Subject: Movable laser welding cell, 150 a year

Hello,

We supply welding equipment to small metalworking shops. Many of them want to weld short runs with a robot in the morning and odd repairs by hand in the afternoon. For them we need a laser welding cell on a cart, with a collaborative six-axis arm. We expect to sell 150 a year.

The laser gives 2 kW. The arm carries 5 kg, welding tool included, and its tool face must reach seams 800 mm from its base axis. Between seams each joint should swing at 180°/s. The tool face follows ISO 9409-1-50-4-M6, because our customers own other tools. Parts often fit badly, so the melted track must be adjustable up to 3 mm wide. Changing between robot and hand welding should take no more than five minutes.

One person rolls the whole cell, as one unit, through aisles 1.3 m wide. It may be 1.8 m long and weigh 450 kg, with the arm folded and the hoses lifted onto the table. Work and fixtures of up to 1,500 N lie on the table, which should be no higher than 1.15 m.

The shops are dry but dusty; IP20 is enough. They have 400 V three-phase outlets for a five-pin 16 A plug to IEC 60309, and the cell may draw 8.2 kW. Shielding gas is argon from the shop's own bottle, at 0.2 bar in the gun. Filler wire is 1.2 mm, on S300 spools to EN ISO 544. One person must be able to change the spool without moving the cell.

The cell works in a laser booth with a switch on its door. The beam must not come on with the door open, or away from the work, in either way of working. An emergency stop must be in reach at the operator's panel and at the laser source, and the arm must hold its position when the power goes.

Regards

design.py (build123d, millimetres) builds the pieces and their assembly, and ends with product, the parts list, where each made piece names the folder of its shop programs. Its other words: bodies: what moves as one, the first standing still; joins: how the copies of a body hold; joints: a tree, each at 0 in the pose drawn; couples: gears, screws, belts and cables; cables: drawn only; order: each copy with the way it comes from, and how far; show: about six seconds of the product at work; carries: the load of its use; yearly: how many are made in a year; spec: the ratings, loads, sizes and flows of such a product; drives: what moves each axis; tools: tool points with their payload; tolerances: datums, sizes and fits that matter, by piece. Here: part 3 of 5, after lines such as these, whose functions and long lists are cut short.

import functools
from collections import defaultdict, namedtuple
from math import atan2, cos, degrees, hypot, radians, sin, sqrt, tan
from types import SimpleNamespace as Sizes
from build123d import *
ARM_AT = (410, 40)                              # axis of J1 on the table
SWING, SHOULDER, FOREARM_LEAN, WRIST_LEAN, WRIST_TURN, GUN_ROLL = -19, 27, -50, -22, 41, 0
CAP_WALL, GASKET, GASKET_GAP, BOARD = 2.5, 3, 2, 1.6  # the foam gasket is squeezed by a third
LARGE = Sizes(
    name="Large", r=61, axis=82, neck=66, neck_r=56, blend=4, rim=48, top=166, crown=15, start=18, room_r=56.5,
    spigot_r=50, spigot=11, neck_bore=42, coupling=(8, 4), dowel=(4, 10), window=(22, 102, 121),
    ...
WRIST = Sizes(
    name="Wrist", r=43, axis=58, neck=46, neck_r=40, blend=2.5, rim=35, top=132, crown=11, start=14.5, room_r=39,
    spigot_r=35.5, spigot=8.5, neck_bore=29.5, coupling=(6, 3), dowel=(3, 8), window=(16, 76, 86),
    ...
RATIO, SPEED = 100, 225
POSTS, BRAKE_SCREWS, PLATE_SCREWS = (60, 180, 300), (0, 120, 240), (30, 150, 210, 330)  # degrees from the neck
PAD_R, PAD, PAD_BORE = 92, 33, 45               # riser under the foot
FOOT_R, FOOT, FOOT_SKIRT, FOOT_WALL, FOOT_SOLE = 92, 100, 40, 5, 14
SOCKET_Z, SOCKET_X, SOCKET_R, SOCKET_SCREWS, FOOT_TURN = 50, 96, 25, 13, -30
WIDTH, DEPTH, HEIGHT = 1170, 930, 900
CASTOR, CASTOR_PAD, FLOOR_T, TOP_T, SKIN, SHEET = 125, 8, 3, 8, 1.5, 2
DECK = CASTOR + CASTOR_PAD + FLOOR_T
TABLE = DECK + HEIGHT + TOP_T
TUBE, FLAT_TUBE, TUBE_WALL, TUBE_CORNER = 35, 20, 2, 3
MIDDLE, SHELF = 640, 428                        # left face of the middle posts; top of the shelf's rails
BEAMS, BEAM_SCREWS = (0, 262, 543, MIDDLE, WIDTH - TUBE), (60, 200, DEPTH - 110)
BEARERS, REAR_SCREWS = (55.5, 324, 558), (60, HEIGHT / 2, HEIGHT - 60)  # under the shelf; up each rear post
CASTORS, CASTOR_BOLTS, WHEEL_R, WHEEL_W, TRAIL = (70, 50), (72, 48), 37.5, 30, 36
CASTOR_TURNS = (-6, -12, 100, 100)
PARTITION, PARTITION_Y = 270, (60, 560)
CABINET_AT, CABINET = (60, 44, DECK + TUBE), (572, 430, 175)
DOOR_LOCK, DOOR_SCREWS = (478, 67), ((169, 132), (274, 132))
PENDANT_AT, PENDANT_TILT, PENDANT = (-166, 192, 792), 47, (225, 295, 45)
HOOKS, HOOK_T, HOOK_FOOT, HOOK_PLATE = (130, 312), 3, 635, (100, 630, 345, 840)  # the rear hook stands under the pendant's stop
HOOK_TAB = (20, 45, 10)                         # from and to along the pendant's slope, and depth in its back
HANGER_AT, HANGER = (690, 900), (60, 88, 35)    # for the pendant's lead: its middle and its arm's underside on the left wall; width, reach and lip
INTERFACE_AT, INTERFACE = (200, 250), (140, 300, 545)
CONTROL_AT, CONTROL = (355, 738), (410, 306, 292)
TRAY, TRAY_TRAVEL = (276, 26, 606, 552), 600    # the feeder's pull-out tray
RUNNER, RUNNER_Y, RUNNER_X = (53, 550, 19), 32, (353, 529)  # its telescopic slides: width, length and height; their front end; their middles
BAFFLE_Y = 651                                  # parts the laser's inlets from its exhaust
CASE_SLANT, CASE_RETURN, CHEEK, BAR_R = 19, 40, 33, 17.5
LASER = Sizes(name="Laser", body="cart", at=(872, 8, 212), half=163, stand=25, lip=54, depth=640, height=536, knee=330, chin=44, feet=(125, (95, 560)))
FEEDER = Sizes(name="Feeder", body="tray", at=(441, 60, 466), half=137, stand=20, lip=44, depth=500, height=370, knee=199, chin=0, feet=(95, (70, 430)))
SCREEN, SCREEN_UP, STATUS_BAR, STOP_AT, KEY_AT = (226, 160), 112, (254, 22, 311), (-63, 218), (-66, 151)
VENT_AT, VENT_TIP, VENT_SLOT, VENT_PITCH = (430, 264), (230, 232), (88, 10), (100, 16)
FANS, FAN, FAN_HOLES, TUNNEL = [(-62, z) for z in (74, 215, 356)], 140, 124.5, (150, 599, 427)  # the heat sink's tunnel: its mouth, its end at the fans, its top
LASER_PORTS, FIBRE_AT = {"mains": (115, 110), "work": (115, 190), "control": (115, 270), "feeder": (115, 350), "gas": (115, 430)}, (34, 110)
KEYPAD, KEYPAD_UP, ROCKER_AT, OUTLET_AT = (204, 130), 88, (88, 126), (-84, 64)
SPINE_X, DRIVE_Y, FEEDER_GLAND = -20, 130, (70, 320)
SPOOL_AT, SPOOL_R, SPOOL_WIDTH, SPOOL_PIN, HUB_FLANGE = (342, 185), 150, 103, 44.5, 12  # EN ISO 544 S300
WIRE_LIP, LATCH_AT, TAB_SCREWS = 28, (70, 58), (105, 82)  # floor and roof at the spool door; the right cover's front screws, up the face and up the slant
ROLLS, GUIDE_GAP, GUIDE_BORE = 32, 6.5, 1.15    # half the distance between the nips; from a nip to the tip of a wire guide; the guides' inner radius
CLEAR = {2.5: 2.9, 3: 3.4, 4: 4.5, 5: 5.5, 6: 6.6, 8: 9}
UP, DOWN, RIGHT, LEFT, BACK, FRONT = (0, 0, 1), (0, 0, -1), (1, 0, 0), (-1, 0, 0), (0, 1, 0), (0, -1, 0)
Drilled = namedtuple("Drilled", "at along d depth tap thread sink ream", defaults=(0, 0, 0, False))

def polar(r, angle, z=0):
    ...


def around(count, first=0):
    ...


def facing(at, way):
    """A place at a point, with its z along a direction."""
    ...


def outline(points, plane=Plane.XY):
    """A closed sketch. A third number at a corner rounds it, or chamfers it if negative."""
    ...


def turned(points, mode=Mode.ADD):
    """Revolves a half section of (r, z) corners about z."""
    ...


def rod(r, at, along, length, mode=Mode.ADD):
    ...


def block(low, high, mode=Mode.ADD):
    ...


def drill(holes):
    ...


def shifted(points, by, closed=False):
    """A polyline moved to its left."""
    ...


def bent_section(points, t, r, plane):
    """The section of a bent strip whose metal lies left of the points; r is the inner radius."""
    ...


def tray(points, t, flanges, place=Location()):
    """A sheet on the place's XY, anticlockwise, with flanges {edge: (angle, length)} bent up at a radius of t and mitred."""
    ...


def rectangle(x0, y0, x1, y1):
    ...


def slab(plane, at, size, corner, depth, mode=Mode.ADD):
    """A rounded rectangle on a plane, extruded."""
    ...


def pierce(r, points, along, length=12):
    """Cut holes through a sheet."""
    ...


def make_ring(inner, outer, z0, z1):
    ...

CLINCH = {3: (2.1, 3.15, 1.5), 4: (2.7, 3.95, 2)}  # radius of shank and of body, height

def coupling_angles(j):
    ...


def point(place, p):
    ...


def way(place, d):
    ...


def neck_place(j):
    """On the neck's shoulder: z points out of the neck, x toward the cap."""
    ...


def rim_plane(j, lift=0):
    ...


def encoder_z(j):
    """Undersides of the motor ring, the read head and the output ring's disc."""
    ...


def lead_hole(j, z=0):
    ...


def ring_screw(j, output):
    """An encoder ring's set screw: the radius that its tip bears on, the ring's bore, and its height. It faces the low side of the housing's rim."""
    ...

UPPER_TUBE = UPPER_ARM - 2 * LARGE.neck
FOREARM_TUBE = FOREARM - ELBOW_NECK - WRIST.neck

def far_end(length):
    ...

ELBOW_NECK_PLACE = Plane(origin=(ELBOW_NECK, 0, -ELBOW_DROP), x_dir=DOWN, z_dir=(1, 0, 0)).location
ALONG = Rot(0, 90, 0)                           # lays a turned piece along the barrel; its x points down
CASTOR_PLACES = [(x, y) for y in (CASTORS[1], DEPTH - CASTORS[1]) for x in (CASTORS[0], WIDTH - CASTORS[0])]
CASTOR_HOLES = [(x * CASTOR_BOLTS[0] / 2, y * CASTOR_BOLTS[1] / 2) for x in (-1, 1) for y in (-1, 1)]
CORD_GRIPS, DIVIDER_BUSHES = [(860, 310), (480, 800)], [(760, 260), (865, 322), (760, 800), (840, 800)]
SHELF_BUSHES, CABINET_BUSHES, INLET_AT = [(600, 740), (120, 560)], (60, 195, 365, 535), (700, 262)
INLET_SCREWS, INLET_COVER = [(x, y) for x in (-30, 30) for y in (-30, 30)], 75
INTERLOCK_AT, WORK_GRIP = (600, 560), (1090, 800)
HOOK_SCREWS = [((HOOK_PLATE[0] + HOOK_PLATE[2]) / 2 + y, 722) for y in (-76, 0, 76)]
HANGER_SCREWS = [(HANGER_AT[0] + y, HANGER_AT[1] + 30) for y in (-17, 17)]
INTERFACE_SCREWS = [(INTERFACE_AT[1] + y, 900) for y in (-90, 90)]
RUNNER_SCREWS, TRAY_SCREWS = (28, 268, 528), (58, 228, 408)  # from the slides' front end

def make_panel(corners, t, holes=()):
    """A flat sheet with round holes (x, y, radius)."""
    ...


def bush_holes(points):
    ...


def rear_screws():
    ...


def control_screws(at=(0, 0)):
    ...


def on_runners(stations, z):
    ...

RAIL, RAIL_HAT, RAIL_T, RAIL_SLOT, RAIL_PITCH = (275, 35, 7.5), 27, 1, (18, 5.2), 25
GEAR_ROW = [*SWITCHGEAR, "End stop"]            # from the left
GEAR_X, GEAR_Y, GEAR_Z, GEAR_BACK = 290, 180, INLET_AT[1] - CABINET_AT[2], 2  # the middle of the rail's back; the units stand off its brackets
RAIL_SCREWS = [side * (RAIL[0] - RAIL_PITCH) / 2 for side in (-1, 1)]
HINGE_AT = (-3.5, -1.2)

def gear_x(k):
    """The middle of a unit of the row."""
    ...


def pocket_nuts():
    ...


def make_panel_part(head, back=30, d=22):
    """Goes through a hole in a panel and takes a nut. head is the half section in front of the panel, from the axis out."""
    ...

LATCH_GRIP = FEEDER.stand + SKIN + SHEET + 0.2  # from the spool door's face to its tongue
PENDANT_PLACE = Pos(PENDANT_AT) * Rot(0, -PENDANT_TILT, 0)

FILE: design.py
def make_pendant_hook():
    under = lambda x, z: tuple(point(PENDANT_PLACE, (x, 0, z))[::2])
    low, back, wall, top = -PENDANT[0] / 2, -PENDANT[2], -SKIN - HOOK_T, under(PENDANT[0] / 2 - 12, -PENDANT[2])
    start, end, deep = HOOK_TAB
    tab = [under(end, back), (*under(end, back + deep), 3), (*under(start, back + deep), 3), under(start, back)]
    edge = [(wall, HOOK_FOOT), (wall, top[1]), top, *tab, under(low, back), under(low, back + 26), (*under(low - 14, back + 26), 4), (*under(low - 14, back - 14), 4), (-178, HOOK_FOOT, 6)]
    with BuildPart() as hook:
        extrude(outline(edge, Plane.XZ), -HOOK_T)
    return hook.part


def make_hook_plate():
    return make_panel(HOOK_PLATE, HOOK_T, [(*p, CLEAR[6] / 2) for p in HOOK_SCREWS])


def make_lead_hanger():
    """The pendant's lead hangs on it in a coil"""
    (y, z), (width, reach, lip) = HANGER_AT, HANGER
    with BuildPart() as hanger:
        extrude(bent_section([(-SKIN - reach, z + lip), (-SKIN - reach, z), (-SKIN, z), (-SKIN, z + 45)], HOOK_T, HOOK_T, Plane.XZ.offset(-y)), width / 2, both=True)
        fillet(hanger.edges().filter_by(Axis.X).filter_by_position(Axis.Z, z + lip - 1, z + 46), 8)
        pierce(CLEAR[6] / 2, [(-SKIN, *p) for p in HANGER_SCREWS], RIGHT)
    return hanger.part


# ---------------------------------------------------------------- Cases of the laser and the feeder
def case_front(c):
    """(y, z) of the front, from the top down."""
    return [((c.height - c.knee) * tan(radians(CASE_SLANT)), c.height), (0, c.knee), *([(0, c.chin), (c.chin, 0)] if c.chin else [(0, 0)])]


def case_seams(c):
    """Where roof and floor meet the front."""
    return case_front(c)[0][0] + CASE_RETURN, c.chin + CASE_RETURN


def face_place(x, z):
    """On the upright part of the front; z points out of it."""
    return Pos(x, 0, z) * Rot(90, 0, 0)


def slant_place(c, up, x=0):
    return Pos(x, 0, c.knee) * Rot(90 - CASE_SLANT, 0, 0) * Pos(0, up, 0)


def cheek_place(c, side):
    return Pos(side * (c.half - CHEEK / 2), *case_front(c)[0])


CHEEK_SCREWS = [Rot(90 - CASE_SLANT, 0, 0) * Pos(0, -down, 0) for down in (18, 44)]
BAR_AT, BAR_SOCKET = (-58, 22), 20
SCREEN_SCREWS = [(x * (SCREEN[0] / 2 - 9), y * (SCREEN[1] / 2 - 9)) for x in (-1, 1) for y in (-1, 1)]
OUTLET_SCREWS = [(-23, 25), (23, -25)]


def make_case_front(c):
    roof, floor = case_seams(c)
    hole = lambda place, r, at=(0, 0): pierce(r, [point(place, (*at, 0))], way(place, UP))
    with BuildPart() as front:
        extrude(bent_section([(roof, c.height), *case_front(c), (floor, 0)], SHEET, SHEET, Plane.YZ), c.half, both=True)
        for place in (cheek_place(c, side) * screw for side in (-1, 1) for screw in CHEEK_SCREWS):
            hole(place, 2.3)
        if c is LASER:
            slab(Plane(slant_place(c, SCREEN_UP)).offset(-5), (0, 0), (SCREEN[0] - 36, SCREEN[1] - 26), 3, 10, Mode.SUBTRACT)
            for at in SCREEN_SCREWS:
                hole(slant_place(c, SCREEN_UP), CLEAR[3] / 2, at)
            hole(face_place(*STOP_AT), 11.15), hole(face_place(*KEY_AT), 11.15), hole(face_place(0, STATUS_BAR[2]), 5)
        else:
            slab(Plane(slant_place(c, KEYPAD_UP)).offset(-5), (0, 0), (KEYPAD[0] - 30, KEYPAD[1] - 30), 3, 10, Mode.SUBTRACT)
            slab(Plane(face_place(*ROCKER_AT)).offset(-5), (0, 0), (22, 30), 1, 10, Mode.SUBTRACT)
            hole(face_place(*OUTLET_AT), 22.2)
            for at in OUTLET_SCREWS:
                hole(face_place(*OUTLET_AT), CLINCH[4][0], at)
    return front.part


def case_lip(c, side):
    """Height of the flanges of floor and roof; at the spool door they leave 314 free."""
    return WIRE_LIP if c is FEEDER and side < 0 else c.lip


def cover_screws(c, side):
    """(y, z): below, above and between. The feeder's left cover is a door."""
    if c is FEEDER and side < 0:
        return [[], [], []]
    rows = (case_seams(c)[0] + 25, c.depth - 60)
    return [[(y, z) for y in rows] for z in (c.lip - 8, c.height - c.lip + 8)] + [[(rows[0], c.height / 2)] * (c is LASER)]


def deck_nuts(c, row, side):
    return [(side * (c.half - SHEET), y, z) for y, z in cover_screws(c, side)[row]]


def facet(c):
    """How far from a case's middle the inside of a cover's facets would meet its outline."""
    return c.half + 0.1 - (2 - sqrt(2)) * SKIN


TAB_PLACES = [face_place(0, TAB_SCREWS[0]), slant_place(FEEDER, TAB_SCREWS[1])]
TAB_SCREW = facing((facet(FEEDER) + 11, 0, -11), (1, 0, 1))


def case_feet(c):
    return [(side * c.feet[0], y + 20) for side in (-1, 1) for y in c.feet[1]]


MODULE_SCREWS, SUPPLY_SCREWS = [(x, y) for x in (-100, 20) for y in (180, 500)], [(105, 190), (105, 440)]


def make_case_deck(c, roof):
    """Floor or roof, with a flange at each side for the covers."""
    place, right = (Pos(0, 0, c.height) * Rot(0, 180, 0), -1) if roof else (Location(), 1)
    flanges = {k: (90, case_lip(c, side) - 2 * SHEET) for k, side in ((1, right), (3, -right))}
    with BuildPart() as deck:
        add(tray(rectangle(2 * SHEET - c.half, case_seams(c)[not roof], c.half - 2 * SHEET, c.depth - SHEET), SHEET, flanges, place))
        if not roof:
            pierce(CLEAR[6] / 2, [(*p, 0) for p in case_feet(c) + (MODULE_SCREWS + SUPPLY_SCREWS) * (c is LASER)], UP)
        pierce(CLINCH[3][0], deck_nuts(c, roof, -1) + deck_nuts(c, roof, 1), RIGHT)
    return deck.part


def make_laser_stile():
    """Between the flanges of floor and roof, for a cover's middle screw"""
    (y, z), = cover_screws(LASER, 1)[2]
    return make_panel((y - 12, LASER.lip, y + 12, LASER.height - LASER.lip), SHEET, [(y, z, CLINCH[3][0])])


def make_cover_tab():
    """Behind the feeder's front, for a screw in the right cover's facet"""
    knee = facet(FEEDER) + SHEET
    with BuildPart() as tab:
        extrude(bent_section([(knee + 16, -SHEET - 16), (knee, -SHEET), (knee - 22, -SHEET)], SHEET, SHEET, Plane.XZ), 10, both=True)
        pierce(CLINCH[3][0], [point(TAB_SCREW, (0, 0, 0))], way(TAB_SCREW, UP))
    return tab.part


def fan_screws(at):
    return [(at[0] + u * FAN_HOLES / 2, at[1] + v * FAN_HOLES / 2) for u in (-1, 1) for v in (-1, 1)]


def make_case_back(c):
    """Flat; its x and y are the case's x and z."""
    holes = [(*p, 16.15 if name == "mains" else 11.15) for name, p in (LASER_PORTS if c is LASER else {"feeder": FEEDER_GLAND}).items()]
    if c is LASER:
        holes += bush_holes([FIBRE_AT]) + [(*p, CLEAR[5] / 2) for at in FANS for p in fan_screws(at)]
    with BuildPart() as back:
        add(make_panel((-c.half, 0, c.half, c.height), SHEET, holes))
        if c is LASER:
            with BuildSketch():
                cells = [(14 * (i + k % 2 / 2), 12 * k) for i in range(-6, 7) for k in range(-7, 8)]
                with Locations(*[(x + u, z + v) for x, z in FANS for u, v in cells if 20 < hypot(u, v) < FAN / 2 - 6]):
                    RegularPolygon(5.6, 6, major_radius=False, rotation=30)
            extrude(amount=SHEET, mode=Mode.SUBTRACT)
    return back.part


def make_case_cover(c, side):
    """A faceted side cover; side 1 is the right one."""
    wide = c.half + c.stand + SKIN
    rise = wide - c.half - 0.3
    profile = [(y, -z) for y, z in [*case_front(c), (c.depth, 0), (c.depth, c.height)][::-1]]
    with BuildPart() as cover:
        add(tray(shifted(profile, rise + 0.2, closed=True), SKIN, {k: (45, (rise - 1.3 * SKIN) / sin(radians(45))) for k in range(len(profile))}, Plane(origin=(wide, 0, 0), x_dir=BACK, z_dir=LEFT).location))
        pierce(CLEAR[3] / 2, [(wide, *p) for row in cover_screws(c, side) for p in row], RIGHT)
        if c is LASER:                          # air inlet
            with BuildSketch(Plane.YZ.offset(wide)):
                for at, count in ((VENT_TIP, (1, 3)), (VENT_AT, (3, 23))):
                    with Locations(at):
                        with GridLocations(*VENT_PITCH, *count):
                            SlotOverall(*VENT_SLOT)
            extrude(amount=-SKIN, mode=Mode.SUBTRACT)
        elif side < 0:
            pierce(11.15, [(wide, *LATCH_AT)], RIGHT)
        else:
            for place in TAB_PLACES:
                pierce(CLEAR[3] / 2, [point(place * TAB_SCREW, (0, 0, 0))], way(place * TAB_SCREW, UP))
        if side < 0:
            mirror(about=Plane.YZ, mode=Mode.REPLACE)
    return cover.part


def make_laser_trim():
    """The raised strip at each side of the front."""
    top, *rest = case_front(LASER)
    start = (top[0] - 72 * sin(radians(CASE_SLANT)), top[1] - 72 * cos(radians(CASE_SLANT)))
    with BuildPart() as trim:
        extrude(bent_section([start, *rest[:2], (LASER.chin - 6, 6)][::-1], 3, 2 * SHEET, Plane.YZ), CHEEK / 2, both=True)
    return trim.part


def cheek_holes():
    return [Drilled(point(screw, (0, 0, 0)), way(screw, UP), 3.4, 15) for screw in CHEEK_SCREWS]


def make_cheek(side, holes=True):
    """End of a carrying handle, from the top edge of the front; side 1 is the right one."""
    foot = (-70 * sin(radians(CASE_SLANT)), -70 * cos(radians(CASE_SLANT)))
    with BuildPart() as cheek:
        extrude(outline([(0, 0, 2 * SHEET), foot, (foot[0] - 7, foot[1] + 2), (BAR_AT[0] - 25, BAR_AT[1] - 2, 20), (BAR_AT[0] - 12, BAR_AT[1] + 23, 16), (-8, 38, 30), (CASE_RETURN - 2, 4), (CASE_RETURN - 2, 0)], Plane.YZ), CHEEK / 2, both=True)
        rod(BAR_R + 0.2, (-CHEEK / 2, *BAR_AT), RIGHT, BAR_SOCKET, Mode.SUBTRACT)
        if holes:
            drill(cheek_holes())
        if side < 0:
            mirror(about=Plane.YZ, mode=Mode.REPLACE)
    return cheek.part


def bar_half(c):
    return c.half - CHEEK + BAR_SOCKET - 0.5


def make_handle_bar(c):
    return make_ring(BAR_R - 2, BAR_R, -bar_half(c), bar_half(c))


def spine_screws():
    return [(DRIVE_Y + s * 50, OUTLET_AT[1] + 55) for s in (-1, 1)] + [(SPOOL_AT[0] + s * 36, SPOOL_AT[1]) for s in (-1, 1)]

def make_feeder_spine():
    """Parts the wire's side from the electrics; its x and y are the case's y and z."""
    return make_panel((DRIVE_Y - 64, SHEET, FEEDER.depth - SHEET, FEEDER.height - 60), SHEET, [(DRIVE_Y, OUTLET_AT[1] + 10, 33)] + [(*p, CLEAR[6] / 2) for p in spine_screws()])


# Bought parts of the two units. Those on a panel have z pointing out of it
def make_unit_castor():
    drop = LASER.at[2] - DECK
    with BuildPart() as castor:
        rod(24, (0, 0, 0), DOWN, 14)
        extrude(outline([(-20, -14), (-26, 20 - drop, 8), (-6, 20 - drop, 8), (20, -14)], Plane.YZ), 19, both=True)
        block((-15, -50, -17), (15, 50, -drop), Mode.SUBTRACT)
        rod(4, (-21, -16, 25 - drop), RIGHT, 42)
        rod(3, (0, 0, 0), DOWN, 12, Mode.SUBTRACT)
    return castor.part


def make_unit_wheel():
    with BuildPart() as wheel:
        turned([(4, -13), (25, -13, 5), (25, 13, 5), (4, 13)])
    return wheel.part


def make_feeder_foot():
    drop = FEEDER.at[2] - SHELF - RUNNER[2] - 2 * SHEET
    with BuildPart() as foot:
        turned([(0, -drop), (28, -drop, 4), (35, 0), (3, 0), (3, -12), (0, -12)])
    return foot.part


def make_screen(glass):
    with BuildPart() as screen:
        if not glass:
            slab(Plane.XY, (0, 0), SCREEN, 6, 7)
            chamfer(screen.faces().sort_by(Axis.Z)[-1].edges(), 2.5)
            slab(Plane.XY.offset(5), (0, 0), (SCREEN[0] - 28, SCREEN[1] - 28), 4, 2, Mode.SUBTRACT)
            slab(Plane.XY, (0, 0), (SCREEN[0] - 38, SCREEN[1] - 28), 3, -30)
            for p in SCREEN_SCREWS:
                rod(1.5, (*p, 0), UP, 5, Mode.SUBTRACT)
        slab(Plane.XY.offset(3), (0, 0), (166, 102), 1, 1.5 if glass else 2, Mode.ADD if glass else Mode.SUBTRACT)
    return screen.part


def make_status_bar():
    with BuildPart() as bar:
        slab(Plane.XY, (0, 0), STATUS_BAR[:2], 4, 5)
        rod(4.5, (0, 0, 0), DOWN, 10)
    return bar.part


def make_key():
    with BuildPart() as key:
        extrude(outline([(-4, 13), (4, 13), (4, 19), (12, 23, 3), (12, 42, 8), (-12, 42, 8), (-12, 23, 3), (-4, 19)], Plane.YZ), 1.2, both=True)
        slab(Plane.XY.offset(35), (0, -36), (9, 54), 3, 2)
    return key.part


def make_connector(r, d=22):
    """A panel socket with its plug of radius r; no plug fits another's socket."""
    return make_panel_part([(0, 24), (r - 3, 24, 2), (r, 8), (d / 2 + 3, 6), (d / 2 + 3, 0)], 10, d)


def make_gas_valve():
    return make_panel_part([(0, 22), (5, 22, -1), (5, 6), (14, 6), (14, 0)], 45)


def make_stop_base():
    return make_panel_part([(0, 10), (15, 10), (16, 3), (33, 3, 1), (33, 0)])


def make_key_switch():
    return make_panel_part([(0, 13), (12, 13, 2), (13, 5), (16, 4), (16, 0)])


def make_fan():
    with BuildPart() as fan:
        slab(Plane.XY, (0, 0), (FAN, FAN), 7, 38)
        turned([(26, 0), (FAN / 2 - 3, 0), (FAN / 2 - 3, 38), (26, 38)], Mode.SUBTRACT)
        for a in around(7):
            with Locations(Rot(0, 0, a) * Pos(FAN / 4 + 10, 0, 19) * Rot(35, 0, 0)):
                Box(FAN / 2 - 25, 26, 2)
        for p in fan_screws((0, 0)):
            rod(2.15, (*p, 0), UP, 38, Mode.SUBTRACT)
    return fan.part


def make_fibre_module():
    """Pump diodes and fibre coil on a heat sink. Its fins lie in a tunnel that ends on the fans, so that all their air passes them."""
    (mouth, end, top), left, right = TUNNEL, FANS[0][0] - FAN / 2, FANS[0][0] + FAN / 2
    with BuildPart() as module:
        block((left - 2, mouth, 6), (right + 2, end, top))
        block((left, mouth, 8), (right, end, top - 2), Mode.SUBTRACT)
        block((-110, mouth, SHEET), (40, 570, 20))
        block((-10, mouth, 20), (40, 570, top))
        for z in range(46, 410, 30):
            block((left, mouth, z), (-10, 570, z + 4))
        for p in MODULE_SCREWS:
            rod(3, (*p, SHEET), UP, 12, Mode.SUBTRACT)
    return module.part


def make_laser_supply():
    with BuildPart() as supply:
        block((70, 160, SHEET), (140, 470, 300))
        for p in SUPPLY_SCREWS:
            rod(3, (*p, SHEET), UP, 12, Mode.SUBTRACT)
    return supply.part


def make_keypad():
    with BuildPart() as keypad:
        slab(Plane.XY, (0, 0), KEYPAD, 5, 2)
        slab(Plane.XY, (0, 0), (KEYPAD[0] - 32, KEYPAD[1] - 32), 3, -20)
    return keypad.part


def make_keypad_display():
    with BuildPart() as display:
        slab(Plane.XY.offset(2), (2, 12), (50, 26), 2, 1.5)
    return display.part


def make_keypad_key(r):
    with BuildPart() as key:
        turned([(0, 2), (r, 2), (r, 5, 1), (0, 5)])
    return key.part


def make_speed_knob():
    with BuildPart() as knob:
        turned([(0, 2), (12, 2), (10, 20, 2), (0, 20)])
    return knob.part


def make_rocker():
    with BuildPart() as rocker:
        slab(Plane.XY, (0, 0), (26, 34), 2, 2)
        slab(Plane.XY, (0, 0), (22.04, 30.04), 1, -22)
        extrude(outline([(-13, 2), (13, 2), (13, 8), (0, 4.5), (-13, 4)], Plane.YZ), 9, both=True)
    return rocker.part


def make_outlet(nipple):
    """The nipple's guide tube reaches back to the front rolls."""
    tip = ROLLS + GUIDE_GAP - DRIVE_Y
    with BuildPart() as outlet:
        if nipple:
            turned([(GUIDE_BORE, tip), (1.5, tip), (3, tip + 4), (3, -19), (4, -19), (4, -14), (10, -14), (10, 6, -1), (6, 6), (6, 16, -1), (GUIDE_BORE, 16)])
        else:
            slab(Plane.XY, (0, 0), (64, 68), 5, 5)
            rod(22, (0, 0, 0), DOWN, 18)
            turned([(0, 5), (20, 5), (19, -14), (3.98, -14), (3.98, -18), (0, -18)], Mode.SUBTRACT)
            for p in OUTLET_SCREWS:
                rod(CLEAR[4] / 2, (*p, 0), UP, 5, Mode.SUBTRACT)
    return outlet.part


# The wire's side of the spine: z points away from it, x toward the front, and the wire runs along y = 0
WIRE_OFF = SPINE_X - OUTLET_AT[0]
TUBE_REST, HUB_END = (0, 26, WIRE_OFF - 8), HUB_FLANGE + SPOOL_WIDTH  # where the gun's wire tube is kept; the end of the spool's seat


def make_wire_drive():
    """Gear plate with its motor, four rolls, two pressure arms with their adjusters, guides before and between the rolls, and a post for the outlet's tube."""
    face, inlet, middle = WIRE_OFF - 8, -ROLLS - GUIDE_GAP, ROLLS - GUIDE_GAP
    with BuildPart() as roll:
        turned([(0, -8), (14.8, -8), (14.8, -0.8), (14.2, 0), (14.8, 0.8), (14.8, 6), (6, 6), (6, 14, -1), (0, 14)])
    with BuildPart() as guides:
        turned([(4, -72), (5, -72), (5, -54), (3, -54), (3, inlet - 4), (1.5, inlet), (GUIDE_BORE, inlet), (GUIDE_BORE, -64)])
        turned([(GUIDE_BORE, -middle), (1.5, -middle), (3, 4 - middle), (3, middle - 4), (1.5, middle), (GUIDE_BORE, middle)])
    with BuildPart() as drive:
        slab(Plane.XY, (0, 12), (130, 116), 12, face)
        rod(32, (0, 10, 0), DOWN, 34)
        for x, bore in ((-59, 3), (0, 2), (59, 3.1)):
            block((x - 5, -8, face), (x + 5, 8, WIRE_OFF + 8))
            pierce(bore, [(x, 0, WIRE_OFF)], RIGHT)
        add(guides.part.moved(facing((0, 0, WIRE_OFF), RIGHT)))
        rod(3, TUBE_REST, DOWN, 26, Mode.SUBTRACT)
        for s in (-1, 1):
            rod(3, (s * 50, 55, 0), UP, 12, Mode.SUBTRACT)
            add([roll.part.moved(Pos(s * ROLLS, y, WIRE_OFF)) for y in (-15, 15)])
            slab(Plane.XY.offset(face), (s * ROLLS, 44), (56, 16), 6, 16)
            rod(6, (s * 48, 50, WIRE_OFF), BACK, 24)
            rod(10, (s * 48, 72, WIRE_OFF), BACK, 28)
    return drive.part


def make_spool_hub():
    with BuildPart() as hub:
        turned([(0, 0), (52, 0), (52, HUB_FLANGE), (25, HUB_FLANGE), (25, HUB_END - 0.5, -2), (11, HUB_END - 0.5), (11, HUB_END + 10), (0, HUB_END + 10)])
        rod(4.5, (0, SPOOL_PIN, HUB_FLANGE), UP, 14)
        for s in (-1, 1):
            rod(3, (s * 36, 0, 0), UP, 12, Mode.SUBTRACT)
    return hub.part


def make_spool():
    wound = SPOOL_R - 30
    with BuildPart() as spool:
        turned([(25.25, HUB_FLANGE), (SPOOL_R, HUB_FLANGE), (SPOOL_R, HUB_FLANGE + 6), (wound, HUB_FLANGE + 6), (wound, HUB_END - 6), (SPOOL_R, HUB_END - 6), (SPOOL_R, HUB_END), (25.25, HUB_END)])
        rod(5, (0, SPOOL_PIN, HUB_FLANGE), UP, 20, Mode.SUBTRACT)
    return spool.part


def make_hub_nut():
    return make_ring(11, 36, HUB_END, HUB_END + 8)


# ================================================================ Where each copy stands, what holds it, and the order of assembly
# "Glue" on a round seat in a joint is retaining compound of medium strength, which a puller parts. The screws of arm and gun mount go in with thread locker.
# The stators stay in for life: they are bonded with activator and retaining compound of high strength, rated to 180 C.
AT, BODIES = defaultdict(list), defaultdict(list, cart=[])
JOINS, JOINTS, COUPLES, DRIVES, CABLES, ORDER = [], [], [], [], [], []


def put(piece, at, body="cart"):
    """Places a copy, and gives its name."""
    AT[piece].append(at)
    BODIES[body].append(f"{piece}-{len(AT[piece])}")
    return BODIES[body][-1]


def step(copies, frame, toward, travel):
    """One step of the order: the copies come in from that direction of the frame."""
    return {"put": [copies] if isinstance(copies, str) else list(copies), "from": way(frame, toward), "travel": travel}


def then(way_in, *moves):
    """The same step, with further moves on the way out."""
    return {"put": way_in["put"], "path": [[round(v * way_in["travel"], 2) for v in way_in["from"]], *moves]}


def first(copies):
    return {"put": [copies] if isinstance(copies, str) else list(copies)}


def group(name, steps, frame, toward, travel):
    return [{"group": name, "steps": steps}, step("@" + name, frame, toward, travel)]


def screws(piece, frame, points, out, body="cart", sunk=0):
    """Screws whose heads bear at the points and face out; gives their step."""
    length = float(piece.rpartition("x")[2])
    return step([put(piece, frame * facing(p, out), body) for p in points], frame, out, length + sunk + 8)


def hinge(name, on, moves, frame, axis=UP, **more):
    JOINTS.append({"name": name, "type": "hinge", "on": on, "moves": moves, "at": point(frame, (0, 0, 0)), "axis": way(frame, axis), **more})


def couple(j, frame, body, outer_r, spigot_piece):
    """Dowel and radial screws of one coupling; gives their steps."""
    m, length = j.coupling[1], 2 * int((outer_r - 0.2 - j.neck_bore) / 2)
    d, long = j.dowel
    dowel = put(f"Dowel {d}x{long}", frame * facing((0.3 - outer_r, 0, j.spigot / 2), (1, 0, 0)), body)
    JOINS.append([dowel, spigot_piece, "press"])
    return [step(dowel, frame, (-1, 0, 0), long + 3)] + [screws(f"Sunk screw M{m}x{length}", frame, [polar(outer_r - 0.2, a, j.spigot / 2)], polar(1, a), body) for a in coupling_angles(j)]


def module(j, joint, case, output, case_body, output_body, case_moves, angle, limit):
    """One joint module. Gives its housing, the steps that build it aside, and those that close it once it is coupled and wired."""
    rotor = joint + " rotor"
    part = lambda name, body, at=case: put(f"{j.name} {name}", at, body)
    top, brake_top, ring_z = j.plate_top, j.plate_top + j.brake[1], encoder_z(j)
    housing, stator, plate, head = (part(n, case_body) for n in ("housing", "stator", "brake plate", "encoder head"))
    shaft, magnets, motor_ring = (part(n, rotor) for n in ("rotor shaft", "magnet ring", "motor encoder ring"))
    front, rear = ([part("bearing outer ring", case_body, case * Pos(0, 0, z)), part("bearing inner ring", rotor, case * Pos(0, 0, z))] for z in j.bearings_z)
    brake = [part("brake body", case_body), part("brake disc", rotor)]
    gear = [part("output bearing outer race", case_body), part("lip seal", case_body), part("circular spline", case_body),
            part("output bearing inner race", output_body, output), part("flexspline", output_body, output), part("wave generator", rotor), part("inner seal", output_body, output)]
    flange, tube, output_ring, band = (part(n, output_body, output if n != "output encoder ring" else case) for n in ("output flange", "cable tube", "output encoder ring", "band"))
    board, gasket, cap = part("drive board", case_body, case * Pos(0, 0, j.board_z)), part("gasket", case_body, case * rim_plane(j, (GASKET_GAP - GASKET) / 2).location), part("cap", case_body)
    grommet = put("Lead grommet", case * Pos(lead_hole(j, top)), case_body)
    posts = [put(f"Post M3x{j.board_z - top:g}", case * Pos(polar(j.post_r, a, top)), case_body) for a in POSTS]
    upper_posts = [put(f"Post M3x{j.post_top - j.board_z - BOARD:g}", case * Pos(polar(j.post_r, a, j.board_z + BOARD)), case_body) for a in POSTS]
    JOINS.extend([[stator, housing, "glue"], [magnets, shaft, "glue"], [tube, flange, "press"], [rear[0], plate, "glue"], [gear[5], shaft, "glue"],
                  [front[1], shaft, "press"], [rear[1], shaft, "press"], [grommet, plate, "press"]])
    ring_screws = [screws("Set screw M3x4", case, [(-tip - 4, 0, z)], LEFT, body) for body, (tip, _, z) in ((rotor, ring_screw(j, False)), (output_body, ring_screw(j, True)))]
    gears, gear_m, gear_length, gear_r = j.gear_screws
    flanges, flange_m, flange_length, flange_r = j.flange_screws
    build = [
        first(housing), step(front, case, UP, j.top - 40), step(stator, case, UP, j.top - 50),
        *group(rotor, [first(shaft), step(magnets, case, UP, 70), step(rear, case, UP, 45)], case, UP, j.top - 20),
        step(plate, case, UP, 75), step(grommet, case, UP, 70), screws("Cap screw M3x12" if j is WRIST else "Cap screw M3x14", case, [polar(j.plate_screws, a, top) for a in PLATE_SCREWS], UP, case_body),
        step(brake, case, UP, 60), step(motor_ring, case, UP, 45), ring_screws[0], step(head, case, UP, 45),
        screws("Cap screw M3x30", case, [polar(j.brake[2], a, ring_z[1] + BOARD) for a in BRAKE_SCREWS], UP, case_body),
        step(gear, case, DOWN, 45), screws(f"Cap screw M{gear_m}x{gear_length}", case, [polar(gear_r, a, j.gear_z[1]) for a in around(gears, 180 / gears)], DOWN, case_body),
        *group(joint + " output", [first(flange), step(tube, case, UP, 20)], case, DOWN, j.top - 10),
        screws(f"Cap screw M{flange_m}x{flange_length}", output, [polar(flange_r, a, j.spigot + 0.5) for a in around(flanges, 30)], DOWN, output_body),
        step(output_ring, case, UP, 45), ring_screws[1], step(posts, case, UP, 55), step(board, case, UP, 30), step(upper_posts, case, UP, 25)]
    close = [{"put": [band], "in_place": "opened"},  # a closed rubber ring: it waits on the housing, and is stretched over the coupling
             step(gasket, case, UP, 60), step(cap, case, UP, 60), screws("Cap screw M3x8", case, [polar(j.post_r, a, j.post_top + 2) for a in POSTS], UP, case_body, sunk=40)]
    hinge(joint, *((output_body, case_body) if case_moves else (case_body, output_body)), case, range=[-limit - angle, limit - angle])  # the controller keeps the arm off the cart and off itself
    hinge(rotor, case_body, rotor, case)
    COUPLES.append({"follows": rotor, "drive": joint, "ratio": RATIO if case_moves else -RATIO, "between": [gear[5], gear[4]], "unit": True})
    DRIVES.append({"joint": joint, "by": [stator, magnets], "rated": j.rated, "peak": j.peak, "speed": SPEED, "brake": True})
    return Sizes(j=j, name=joint, case=case, output=output, body=case_body, output_body=output_body, housing=housing, build=build, close=close)


def on_neck(j, frame):
    """The frame of a housing whose neck lies at this frame."""
    return frame * neck_place(j).inverse()


# ---------------------------------------------------------------- Cart
HERE = Location()
ACROSS = Plane(origin=(0, 0, 0), x_dir=BACK, z_dir=RIGHT).location   # a sheet's x, y are y, z; a tube lies along x
DEEP = Plane(origin=(0, 0, 0), x_dir=LEFT, z_dir=BACK).location      # a tube lies along y
OUT_THE_FRONT, OUT_THE_BACK = (0, -DEPTH - 100, 0), (0, 400, 0)
UPRIGHT = Rot(90, 0, 0)                                              # a sheet's x, y are x, z


def weld(piece, at, to, toward, travel=60, frame=HERE, body="cart"):
    """MIG, in stitches on sheet. Gives the copy and its step."""
    copy = put(piece, frame * at, body)
    JOINS.extend([copy, other, "weld"] for other in to)
    return copy, step(copy, frame, toward, travel)


def welded(*words):
    copy, way_in = weld(*words)
    ORDER.append(way_in)
    return copy


def bushes(host, frame, points, out, piece="Bush", body="cart", travel=15):
    names = [put(piece, frame * facing(p, out), body) for p in points]
    JOINS.extend([name, host, "press"] for name in names)  # bushes and cord grips snap in, and clinch nuts are clinched
    return step(names, frame, out, travel)


def nuts(d, points, out, *moves):
    return then(step([put(f"Lock nut M{d}", facing(p, out)) for p in points], HERE, out, 60), *moves)


def earthed(host, place, body="cart"):
    """An earth stud, stud-welded and masked in coating. Gives the step that welds it on, and those that fit its lug and nut."""
    return (weld("Earth stud", HERE, [host], UP, 15, place, body)[1],
            [step(put(piece, place * Pos(0, 0, z), body), place, UP, 20) for piece, z in (("Earth lug", 0), ("Lock nut M5", 1.8))])


def panel_mounted(names, place, *moves, t=SHEET, body="cart", back=36, nut="Panel nut"):
    """A part through a hole, and its nut behind the sheet."""
    return [step(names, place, UP, back), then(step(put(nut, place * Pos(0, 0, -t - 5), body), place, DOWN, back), *moves)]


def nutted(copy, d, frame, points, out, body="cart"):
    """The steps that clinch nuts into a sheet before it is welded in."""
    return [first(copy), *([bushes(copy, frame, points, out, f"Clinch nut M{d}", body)] if points else [])]


floor = put("Floor plate", Pos(0, 0, DECK - FLOOR_T))
ORDER.append(first(floor))
for at in CASTOR_PLACES:
    welded("Castor pad", Pos(*at, CASTOR), [floor], DOWN)
HALF, ROWS, COLUMNS, UNDER_TOP = TUBE / 2, (TUBE / 2, DEPTH - TUBE / 2), (0, MIDDLE, WIDTH - TUBE), DECK + HEIGHT - FLAT_TUBE / 2
posts = [[welded(piece, Pos(x + HALF, y, DECK), [floor], UP) for x in COLUMNS] for piece, y in zip(("Front post", "Rear post"), ROWS)]
sills = [[welded(piece, Pos(x + TUBE, y, DECK + HALF) * ACROSS, [floor, *row[k:k + 2]], (0, y - DEPTH / 2, 0)) for k, (piece, x) in enumerate(zip(("Long rail", "Short rail"), COLUMNS))] for y, row in zip(ROWS, posts)]
side_sills = [welded("Side rail", Pos(x + HALF, TUBE, DECK + HALF) * DEEP, [floor, a, b], RIGHT) for x, a, b in zip(COLUMNS, *posts)]
skids = [welded("Side rail", Pos(CABINET_AT[0] + x, TUBE, DECK + HALF) * DEEP, [floor, sills[0][0], sills[1][0]], UP) for x in (150, CABINET[0] - 60)]
LASER_WHEELS = [(LASER.at[0] + x, LASER.at[1] + y - 16) for x, y in case_feet(LASER)]
for at in LASER_WHEELS:
    welded("Wheel chock", Pos(*at, DECK), [floor], UP)

BOX = Pos(CABINET_AT)
GEAR_PLACES, RAIL_AT = [BOX * Pos(GEAR_X + x, GEAR_Y, 0) for x in RAIL_SCREWS], BOX * Pos(GEAR_X, GEAR_Y, GEAR_Z) * UPRIGHT
MAINS_EARTH, TUB_EARTH = GEAR_PLACES[0] * Pos(-10, 0, 26) * UPRIGHT, BOX * Pos(22, 110, SHEET) * Rot(0, 0, -90)
DOOR_EARTH = BOX * Pos(45, -1.8, 70) * Rot(-90, 0, 0) * Rot(0, 0, -90)
tub = weld("Cabinet tub", BOX, skids, UP)[0]
brackets = [weld("Gear bracket", place, [tub], UP)[0] for place in GEAR_PLACES]
(mains_stud, mains_lug), (tub_stud, tub_lug) = earthed(brackets[0], MAINS_EARTH), earthed(tub, TUB_EARTH)
ORDER += group("tub", [first(tub), tub_stud], HERE, UP, HEIGHT)
for k, (bracket, place) in enumerate(zip(brackets, GEAR_PLACES)):
    ORDER += group(f"gear bracket {k}", nutted(bracket, 4, place, [(0, SHEET, GEAR_Z)], BACK) + [mains_stud] * (k == 0), HERE, UP, HEIGHT)
welded("Lock keep", BOX, [tub], UP, HEIGHT)
hood = welded("Cabinet hood", BOX, [tub], UP, HEIGHT)
shelf_rails = [welded("Long rail", Pos(TUBE, y, SHELF - HALF) * ACROSS, row[:2], (0, y - DEPTH / 2, 0)) for y, row in zip(ROWS, posts)]
bearers = [welded("Side rail", Pos(x, TUBE, SHELF - HALF) * DEEP, shelf_rails, UP) for x in BEARERS]
shelf = weld("Shelf", Pos(0, 0, SHELF), shelf_rails + bearers, UP)[0]
ORDER += group("shelf", nutted(shelf, 4, HERE, on_runners(RUNNER_SCREWS, SHELF), DOWN), HERE, UP, 60)
partition = welded("Partition", Pos(PARTITION, 0, 0) * ACROSS, [shelf], UP)
divider = welded("Divider", Pos(MIDDLE + TUBE - TUBE_CORNER - SKIN, 0, 0) * ACROSS, [posts[0][1], posts[1][1], side_sills[1]], RIGHT)
baffle = welded("Air baffle", Pos(0, BAFFLE_Y + SKIN, 0) * UPRIGHT, [floor, divider], UP)
heads = [[welded(piece, Pos(x + TUBE, y, UNDER_TOP) * ACROSS, row[k:k + 2], UP) for k, (piece, x) in enumerate(zip((long, "Short top rail"), COLUMNS))]
         for long, y, row in zip(("Front top rail", "Rear top rail"), ROWS, posts)]
beams = [welded("Top beam", Pos(x + HALF, TUBE, UNDER_TOP) * DEEP, [row[COLUMNS.index(x)] for row in posts] if x in COLUMNS else [row[0] for row in heads], UP) for x in BEAMS]
JOINS += [[partition, beams[1], "weld"], [divider, beams[3], "weld"]]
left_wall = welded("Left wall", Pos(-SKIN, 0, 0) * ACROSS, [posts[0][0], posts[1][0], beams[0]], LEFT)
JOINS.append([baffle, welded("Right wall", Pos(WIDTH, 0, 0) * ACROSS, [posts[0][2], posts[1][2], beams[4]], RIGHT), "weld"])

# The cart's weldment is drilled for the top and the rear wall, and powder coated here; door, pendant holder and cases are welded and coated apart, before they are fitted out
for k, ((x, y), turn) in enumerate(zip(CASTOR_PLACES, CASTOR_TURNS), 1):
    plate_at, fork, wheel = Pos(x, y, 0), f"castor {k}", f"wheel {k}"
    fork_at = plate_at * Rot(0, 0, turn)
    wheel_at = fork_at * Pos(TRAIL, 0, WHEEL_R) * UPRIGHT
    parts = [put("Castor plate", plate_at), put("Castor race", plate_at), put("Castor fork", fork_at, fork), put("Castor hub", wheel_at, wheel), put("Castor tyre", wheel_at, wheel)]
    ORDER += [step(parts + [put("Castor pedal", fork_at, fork) for _ in range(y < DEPTH / 2)], HERE, DOWN, 20),
              *(then(screws("Button screw M8x12", plate_at, [(*p, CASTOR - 4) for p in CASTOR_HOLES if p[1] * side > 0], DOWN, sunk=-7.5), (0, 120 * side, 0), (0, 0, -200)) for side in (-1, 1))]
    hinge(fork, "cart", fork, fork_at)
    hinge(wheel, fork, wheel, wheel_at)

ORDER += [bushes(left_wall, HERE, [(-SKIN, *p) for p in CORD_GRIPS], LEFT, "Cord grip"), bushes(divider, HERE, [(MIDDLE + TUBE - TUBE_CORNER, *p) for p in DIVIDER_BUSHES], RIGHT),
          then(bushes(shelf, HERE, [(*p, SHELF + SHEET) for p in SHELF_BUSHES], UP), (0, 0, 20), OUT_THE_FRONT),
          *(bushes(hood, BOX, [(x, CABINET[1] - 0.5, GEAR_Z) for x in xs], BACK, piece) for piece, xs in (("Bush", CABINET_BUSHES[::2]), ("Mains grip", CABINET_BUSHES[1::2])))]

# The cabinet's switchgear and door. Each hinge leaf is welded to its piece before coating, and the open door is hung by the hinge's pin;
DOOR_FACE = -1.8 - SHEET
LOCK_AT = BOX * Pos(DOOR_LOCK[0], DOOR_FACE, DOOR_LOCK[1]) * UPRIGHT
door, lock = put("Cabinet door", BOX, "door"), [put("Lock body", LOCK_AT, "door"), put("Lock barrel", LOCK_AT, "lock")]
leaves = [put("Hinge fixed leaf", BOX * Pos(HINGE_AT)), put("Hinge moving leaf", BOX * Pos(HINGE_AT), "door")]
JOINS += [[leaves[0], tub, "weld"], [leaves[1], door, "weld"]]
hinge("door", "cart", "door", BOX * Pos(HINGE_AT), range=[-110, 0], after={"lock": 90})
hinge("lock", "door", "lock", LOCK_AT, range=[0, 90], holds_by=lock)
pocket, (door_stud, door_lug) = put("Door pocket", BOX, "door"), earthed(door, DOOR_EARTH, "door")
rail, units = put("Mounting rail", RAIL_AT), [put(name, RAIL_AT * Pos(gear_x(k) - GEAR_X, 0, 0)) for k, name in enumerate(GEAR_ROW)]
JOINS += [[unit, rail, "snap"] for unit in units]
ORDER += [*(then(s, (0, 0, 30), OUT_THE_FRONT) for s in mains_lug + tub_lug),
          step(rail, BOX, FRONT, 240), screws("Button screw M4x6", RAIL_AT, [(x, 0, RAIL_T) for x in RAIL_SCREWS], UP, sunk=240),
          *(step(unit, BOX, FRONT, 240) for unit in units),
          {"group": "door", "steps": [
              first(door), door_stud, *door_lug, *group("pocket", nutted(pocket, 4, BOX, pocket_nuts(), BACK, "door"), BOX, BACK, 20),
              screws("Button screw M4x6", BOX, [(x, DOOR_FACE, z) for x, z in DOOR_SCREWS], FRONT, "door"),
              *panel_mounted(lock, LOCK_AT, body="door"), step(put("Lock tongue", LOCK_AT, "lock"), LOCK_AT, DOWN, 20), screws("Button screw M5x8", LOCK_AT, [(0, 0, -19)], DOWN, "lock")]},
          step(leaves, BOX, FRONT, 120), then(step("@door", BOX, UP, 14), OUT_THE_FRONT)]
INLET_PLACE, INTERLOCK_PLACE = (Plane(origin=(-SKIN, *at), x_dir=FRONT, z_dir=LEFT).location for at in (INLET_AT, INTERLOCK_AT))
ORDER += [step(put("Mains inlet", INLET_PLACE), HERE, LEFT, 35), screws("Button screw M4x16", INLET_PLACE, [(*p, 4) for p in INLET_SCREWS], UP),
          then(step(put("Inlet cover", Pos(0, *INLET_AT) * ACROSS), HERE, RIGHT, 60), OUT_THE_BACK), nuts(4, [point(INLET_PLACE, (*p, -SKIN - 3)) for p in INLET_SCREWS], RIGHT, (40, 0, 0), OUT_THE_BACK),
          *panel_mounted(put("Interlock socket", INTERLOCK_PLACE), INTERLOCK_PLACE, (30, 0, 0), OUT_THE_BACK, t=SKIN)]
top = put("Top plate", Pos(0, 0, TABLE - TOP_T))
ORDER += [step(top, HERE, UP, 30),
          *(then(screws("Flanged screw M6x10", HERE, [(x + HALF, y, TABLE - TOP_T - TUBE_WALL) for x in xs for y in ys], DOWN, sunk=25), (over, 0, 0), out)
            for xs, over in ((BEAMS[:3], 45), (BEAMS[3:], -45)) for ys, out in ((BEAM_SCREWS[:2], OUT_THE_FRONT), (BEAM_SCREWS[2:], OUT_THE_BACK)))]
ORDER += [{"put": [put("Control box", Pos(*CONTROL_AT, SHELF + SHEET))], "path": [OUT_THE_BACK]},
          then(screws("Button screw M6x12", HERE, [(*p, SHELF) for p in control_screws(CONTROL_AT)], DOWN, sunk=35), OUT_THE_BACK),
          {"put": [put("Interface cabinet", Pos(*INTERFACE_AT, SHELF + SHEET))], "path": [(0, 0, 25), (0, -450, 0)]},
          then(screws("Button screw M6x12", HERE, [(PARTITION + SHEET, *p) for p in INTERFACE_SCREWS], RIGHT, sunk=40), OUT_THE_FRONT)]

# The feeder's tray
runners = [[put(piece, Pos(x, RUNNER_Y, SHELF + SHEET), body) for piece, body in (("Slide channel", "cart"), ("Slide middle", f"{hand} slide"), ("Slide runner", "tray"))]
           for hand, x in zip(("left", "right"), RUNNER_X)]
feeder_tray, TRAY_OUT = put("Feeder tray", Pos(0, 0, SHELF + SHEET), "tray"), dict.fromkeys(("left slide", "right slide", "tray"), TRAY_TRAVEL / 2)
for name, on, x, pair, after in (("left slide", "cart", RUNNER_X[0], runners[0][:2], {}), ("tray", "left slide", RUNNER_X[0], runners[0][1:], {}),
                                 ("right slide", "cart", RUNNER_X[1], runners[1][:2], {"after": {"left slide": TRAY_OUT["left slide"]}})):
    JOINTS.append({"name": name, "type": "slide", "on": on, "moves": name, "at": [x, RUNNER_Y, SHELF + RUNNER[2] / 2], "axis": FRONT, "range": [0, TRAY_OUT[name]], "holds_by": pair, **after})
ORDER += [*(step(slide, HERE, FRONT, TRAY_TRAVEL) for slide in runners), then(screws("Button screw M4x8", HERE, on_runners(RUNNER_SCREWS, SHELF + SHEET + 2), UP, sunk=40), OUT_THE_FRONT),
          step(feeder_tray, HERE, FRONT, TRAY_TRAVEL), then(screws("Button screw M4x8", HERE, on_runners(TRAY_SCREWS, SHELF + RUNNER[2] + 2 * SHEET), UP, "tray", sunk=40), OUT_THE_FRONT)]

# Pendant
hook_plate = put("Hook plate", Pos(-SKIN - HOOK_T, 0, 0) * ACROSS)
hooks, hook_steps = zip(*(weld("Pendant hook", Pos(0, y, 0), [hook_plate], LEFT) for y in HOOKS))
pendant = [put(piece, PENDANT_PLACE) for piece in ("Pendant body", "Pendant screen", "Pendant grip")] + [put("Pendant stop", PENDANT_PLACE * Pos(88, 122, 0))]
JOINS += [[pendant[0], hook, "rests"] for hook in hooks]
ORDER += [*group("pendant holder", [first(hook_plate), *hook_steps], HERE, LEFT, 20), then(screws("Button screw M6x12", HERE, [(0, *p) for p in HOOK_SCREWS], RIGHT, sunk=40), OUT_THE_FRONT),
          step(put("Lead hanger", HERE), HERE, LEFT, 20), then(screws("Button screw M6x12", HERE, [(0, *p) for p in HANGER_SCREWS], RIGHT, sunk=40), OUT_THE_FRONT),
          nuts(6, [(-SKIN - HOOK_T, *p) for p in HOOK_SCREWS + HANGER_SCREWS], LEFT), step(pendant, PENDANT_PLACE, UP, 120)]


# ---------------------------------------------------------------- Laser and feeder
def aside(side):
    """Out through the open side of a case."""
    return (350 * side, 0, 0)


def foot_screws(c):
    return [then(screws("Button screw M6x12", Pos(c.at), [(*p, SHEET) for p in case_feet(c) if p[0] * side > 0], UP, c.body, sunk=c.lip), aside(side)) for side in (-1, 1)]


def case(c):
    """Gives a unit's frame, its panels, the steps that weld it, and those that close it."""
    frame, name, body = Pos(c.at), c.name, c.body
    base = put(f"{name} floor", frame, body)
    front, front_step = weld(f"{name} front", HERE, [base], FRONT, 60, frame, body)
    back, back_step = weld(f"{name} back", Pos(0, c.depth, 0) * UPRIGHT, [base], BACK, 20, frame, body)
    roof = weld(f"{name} roof", HERE, [front, back], UP, 70, frame, body)[0]
    clinched = lambda deck: [first(deck), *(s for side in (-1, 1) for s in nutted(deck, 3, frame, deck_nuts(c, deck == roof, side), (-side, 0, 0), body)[1:])]
    shell, lid = [*clinched(base), back_step], group(f"{name} top", clinched(roof), frame, UP, 70)
    if c is FEEDER:
        panel = nutted(front, 4, frame * face_place(*OUTLET_AT), [(*p, -SHEET) for p in OUTLET_SCREWS], DOWN, body)
        for k, place in enumerate(frame * place for place in TAB_PLACES):
            panel += group(f"tab {k}", nutted(weld("Cover tab", place, [front], DOWN, body=body)[0], 3, place * TAB_SCREW, [(0, 0, -SHEET)], DOWN, body), place, DOWN, 30)
        shell += [weld("Feeder spine", Pos(SPINE_X, 0, 0) * ACROSS, [base, back], UP, 60, frame, body)[1], *group(f"{name} front panel", panel, frame, FRONT, 60), *lid]
    else:
        shell += [front_step, *lid]
        for side in (-1, 1):
            stile = weld("Laser stile", Pos(side * (c.half - SHEET / 2) - SHEET / 2, 0, 0) * ACROSS, [base, roof], UP, frame=frame)[0]
            shell += group(f"stile {side}", nutted(stile, 3, frame, deck_nuts(c, 2, side), (-side, 0, 0)), frame, (side, 0, 0), 20)
    cheeks = [put(f"{hand} cheek", frame * cheek_place(c, side), body) for hand, side in (("Left", -1), ("Right", 1))]
    bar = put(f"{name} handle bar", frame * Pos(0, *case_front(c)[0]) * Pos(0, *BAR_AT) * ALONG, body)
    slant = frame * slant_place(c, 0)
    handle = [*group(f"{name} handle", [first(bar), step(cheeks[0], frame, LEFT, 30), step(cheeks[1], frame, RIGHT, 30)], slant, UP, 60),
              *(then(step([put("Tapping screw 4.2x16", frame * cheek_place(c, side) * screw * facing((0, 0, -SHEET), DOWN), body) for screw in CHEEK_SCREWS], slant, DOWN, 20), aside(side)) for side in (-1, 1))]
    covers = []
    for hand, side in (("left", -1), ("right", 1)):
        spots, out = [p for row in cover_screws(c, side) for p in row], (side, 0, 0)
        if spots:
            covers += [step([put(f"Post M3x{c.stand}", frame * facing((side * c.half, *p), out), body) for p in spots], frame, out, 15), step(put(f"{name} {hand} cover", frame, body), frame, out, 40),
                       screws("Button screw M3x6", frame, [(side * (c.half + c.stand + SKIN), *p) for p in spots], out, body)]
    return Sizes(frame=frame, floor=base, roof=roof, front=front, back=back, shell=shell, close=[*handle, *covers])


def on_back(c, at):
    return Pos(c.at) * facing((at[0], c.depth, at[1]), BACK)


laser = case(LASER)
PORT_PIECES = {"mains": "Mains connector", "work": "Work socket", "control": "Connector", "feeder": "Feeder connector", "gas": "Gas valve"}
SCREEN_AT, STOP_PLACE, KEY_PLACE = (laser.frame * place for place in (slant_place(LASER, SCREEN_UP), face_place(*STOP_AT), face_place(*KEY_AT)))
status_bar = put("Status bar", laser.frame * face_place(0, STATUS_BAR[2]))
unit_castors = [[put("Unit castor", laser.frame * Pos(*foot, 0)), put("Unit wheel", Pos(*wheel, DECK + 25) * ALONG)] for foot, wheel in zip(case_feet(LASER), LASER_WHEELS)]
LASER_EARTH = laser.frame * Pos(80, 540, SHEET) * Rot(0, 0, 90)
laser_stud, laser_lug = earthed(laser.floor, LASER_EARTH)
screen = [put("Screen", SCREEN_AT), put("Screen glass", SCREEN_AT)]
JOINS += [[status_bar, laser.front, "glue"], [*screen, "glue"]] + [[wheel, floor, "rests"] for _, wheel in unit_castors]

ORDER += [{"group": "laser", "steps": [
    *laser.shell, *(weld("Laser trim", Pos(side * (LASER.half - CHEEK / 2), 0, 0), [laser.front], FRONT, 30, laser.frame)[1] for side in (-1, 1)),
    *(then(s, (0, 0, LASER.lip), aside(1)) for s in (laser_stud, *laser_lug)), *(step(castor, HERE, DOWN, 20) for castor in unit_castors), *foot_screws(LASER),
    step(screen, SCREEN_AT, UP, 40), then(screws("Button screw M3x6", SCREEN_AT, [(*p, -SHEET) for p in SCREEN_SCREWS], DOWN, sunk=24), (0, 0, -40), aside(1)),
    step(status_bar, HERE, FRONT, 20), *panel_mounted([put("Stop base", STOP_PLACE), put("Stop button", STOP_PLACE)], STOP_PLACE, aside(-1)),
    *panel_mounted([put("Key switch", KEY_PLACE), put("Key", KEY_PLACE)], KEY_PLACE, aside(-1)),
    *(s for port, at in LASER_PORTS.items() for s in panel_mounted(put(PORT_PIECES[port], on_back(LASER, at)), on_back(LASER, at), aside(1), back=55, nut="Panel nut M32" if port == "mains" else "Panel nut")),
    bushes(laser.back, on_back(LASER, FIBRE_AT), [(0, 0, 0)], UP, "Cord grip"),
    then(step([put("Fan", laser.frame * Pos(x, LASER.depth - SHEET, z) * UPRIGHT) for x, z in FANS], HERE, UP, LASER.lip - 1), aside(-1)),
    screws("Tapping screw 4.8x13", laser.frame, [(x, LASER.depth, z) for at in FANS for x, z in fan_screws(at)], BACK),
    *(then(step(put(piece, laser.frame), HERE, UP, LASER.lip - 1), aside(side)) for piece, side in (("Fibre module", -1), ("Laser supply", 1))),
    screws("Button screw M6x12", laser.frame, [(*p, 0) for p in MODULE_SCREWS + SUPPLY_SCREWS], DOWN), *laser.close]},
    {"put": ["@laser"], "path": [(0, 0, TUBE + 10), (0, -LASER.depth - 120, 0)]}]

feeder = case(FEEDER)
KEYPAD_AT, ROCKER_PLACE, OUTLET_PLACE = (feeder.frame * place for place in (slant_place(FEEDER, KEYPAD_UP), face_place(*ROCKER_AT), face_place(*OUTLET_AT)))
DRIVE_AT, HUB_AT = (feeder.frame * Plane(origin=(SPINE_X, *at), x_dir=FRONT, z_dir=LEFT).location for at in ((DRIVE_Y, OUTLET_AT[1]), SPOOL_AT))
carried = lambda piece, at: put(piece, at, "tray")
feet = [carried("Feeder foot", feeder.frame * Pos(*p, 0)) for p in case_feet(FEEDER)]
MODE_KEYS, KEYPAD_LAMPS = (-42, -20, 2, 24), (-33, -7, 19)
keypad = [carried("Keypad", KEYPAD_AT), carried("Keypad display", KEYPAD_AT), carried("Speed knob", KEYPAD_AT * Pos(56, 18, 0)),
          *(carried("Feed key", KEYPAD_AT * Pos(x, -26, 0)) for x in (-22, 8, 38)), *(carried("Mode key", KEYPAD_AT * Pos(-80, y, 0)) for y in MODE_KEYS),
          *(carried("Keypad lamp", KEYPAD_AT * Pos(x, y, 0)) for x, ys in ((-66, MODE_KEYS), (80, KEYPAD_LAMPS)) for y in ys)]
rocker, outlet = carried("Rocker", ROCKER_PLACE), [carried("Outlet", OUTLET_PLACE), carried("Outlet nipple", OUTLET_PLACE)]
# The spool door hangs on two hinges at its rear facet, and its latch turns behind the floor's flange
LATCH_PLACE = feeder.frame * Plane(origin=(-FEEDER.half - FEEDER.stand - SKIN, *LATCH_AT), x_dir=FRONT, z_dir=LEFT).location
SPOOL_HINGES = [feeder.frame * Pos(3.5 - facet(FEEDER) - (SKIN + 0.6) * sqrt(2), FEEDER.depth + 3.5, z) for z in (16, 178)]
spool_door, latch = put("Feeder left cover", feeder.frame, "spool door"), [put("Latch body", LATCH_PLACE, "spool door"), put("Latch wing", LATCH_PLACE, "latch")]
spool_leaves = [[carried("Hinge fixed leaf", place * Rot(0, 0, -90)), put("Hinge moving leaf", place * Rot(0, 0, -135), "spool door")] for place in SPOOL_HINGES]
hinge("spool door", "tray", "spool door", SPOOL_HINGES[0], range=[-90, 0], after={**TRAY_OUT, "latch": 90})
hinge("latch", "spool door", "latch", LATCH_PLACE, range=[0, 90], holds_by=latch)
WORK_CLAMP_AT = laser.frame * Pos(-110, 230, LASER.height)
work_clamp = put("Work clamp", WORK_CLAMP_AT)
JOINS += [[keypad[0], feeder.front, "glue"], [rocker, feeder.front, "press"], [*outlet, "press"], [work_clamp, laser.roof, "rests"]]  # the rocker snaps in
JOINS += [[foot, feeder_tray, "rests"] for foot in feet] + [[leaf, host, "weld"] for pair in spool_leaves for leaf, host in zip(pair, (feeder.back, spool_door))]
ORDER += [{"group": "feeder", "steps": [
    *feeder.shell, step(feet, HERE, DOWN, 20), *foot_screws(FEEDER), step(keypad, KEYPAD_AT, UP, 30), step(rocker, HERE, FRONT, 30),
    *panel_mounted(carried("Feeder connector", on_back(FEEDER, FEEDER_GLAND)), on_back(FEEDER, FEEDER_GLAND), (0, 0, -30), aside(1), body="tray"),
    then(step(carried("Wire drive", DRIVE_AT), HERE, LEFT, 35), (0, 0, WIRE_LIP), aside(-1)), step(carried("Spool hub", HUB_AT), HERE, LEFT, 150),
    screws("Button screw M6x12", feeder.frame, [(SPINE_X + SHEET, *p) for p in spine_screws()], RIGHT, "tray", sunk=200),
    step(outlet, HERE, FRONT, DRIVE_Y), screws("Button screw M4x10", OUTLET_PLACE, [(*p, 5) for p in OUTLET_SCREWS], UP, "tray"),
    step(carried("Wire tube", DRIVE_AT * Pos(TUBE_REST)), HERE, LEFT, 100), step(carried("Spool", HUB_AT), HERE, LEFT, 130), step(carried("Hub nut", HUB_AT), HERE, LEFT, 20), *feeder.close,
    *(screws("Button screw M3x6", feeder.frame * place * TAB_SCREW, [(0, 0, SKIN)], UP, "tray") for place in TAB_PLACES),
    {"group": "spool door", "steps": [
        first(spool_door), *(step(pair, HERE, (-1, 1, 0), 20) for pair in spool_leaves), *panel_mounted(latch, LATCH_PLACE, t=SKIN, body="spool door"),
        step(put("Lock tongue", LATCH_PLACE * Pos(0, 0, 17 - LATCH_GRIP), "latch"), LATCH_PLACE, DOWN, 20), screws("Button screw M5x8", LATCH_PLACE, [(0, 0, -LATCH_GRIP - 2)], DOWN, "latch")]},
    then(step("@spool door", HERE, UP, 14), aside(-1))]},
    {"put": ["@feeder"], "path": [(0, 0, 25), (0, -FEEDER.depth - 120, 0)]},
    step(put("Rear wall", Pos(0, DEPTH + SKIN, 0) * UPRIGHT), HERE, BACK, 20), screws("Tapping screw 4.8x13", HERE, [(x, DEPTH + SKIN, z) for x, z in rear_screws()], BACK),
    then(bushes(baffle, HERE, [(WORK_GRIP[0], BAFFLE_Y, WORK_GRIP[1])], FRONT, "Cord grip"), OUT_THE_FRONT), then(step(work_clamp, HERE, UP, 80), OUT_THE_FRONT)]

# ---------------------------------------------------------------- Arm
PAD_AT = Pos(*ARM_AT, TABLE) * Rot(0, 0, FOOT_TURN)
FOOT_AT = PAD_AT * Pos(0, 0, PAD)
OUT1 = FOOT_AT * Pos(0, 0, FOOT)
CASE1 = OUT1 * Rot(0, 0, 180 + SWING - FOOT_TURN)
OUT2 = CASE1 * neck_place(LARGE)
CASE2 = OUT2 * Rot(0, 0, SHOULDER)
UPPER_AT = CASE2 * neck_place(LARGE)
CASE3 = on_neck(LARGE, UPPER_AT * far_end(UPPER_TUBE))
OUT3 = CASE3 * Rot(0, 0, FOREARM_LEAN - SHOULDER - 180)
FOREARM_AT = OUT3 * ELBOW_NECK_PLACE
CASE4 = on_neck(WRIST, FOREARM_AT * far_end(FOREARM_TUBE))
OUT4 = CASE4 * Rot(0, 0, FOREARM_LEAN - WRIST_LEAN)
CASE5 = on_neck(WRIST, OUT4)
OUT5 = CASE5 * Rot(0, 0, -WRIST_TURN)
CASE6 = on_neck(WRIST, OUT5)
OUT6 = CASE6 * Rot(0, 0, GUN_ROLL)

J1 = module(LARGE, "base", CASE1, OUT1, "shoulder", "cart", True, SWING, 360)
J2 = module(LARGE, "shoulder", CASE2, OUT2, "upper arm", "shoulder", True, SHOULDER, 360)
J3 = module(LARGE, "elbow", CASE3, OUT3, "upper arm", "forearm", False, FOREARM_LEAN - SHOULDER, 160)
J4 = module(WRIST, "wrist 1", CASE4, OUT4, "forearm", "wrist 1", False, FOREARM_LEAN - WRIST_LEAN, 360)
J5 = module(WRIST, "wrist 2", CASE5, OUT5, "wrist 1", "wrist 2", False, -WRIST_TURN, 360)
J6 = module(WRIST, "wrist 3", CASE6, OUT6, "wrist 2", "tool", False, GUN_ROLL, 360)
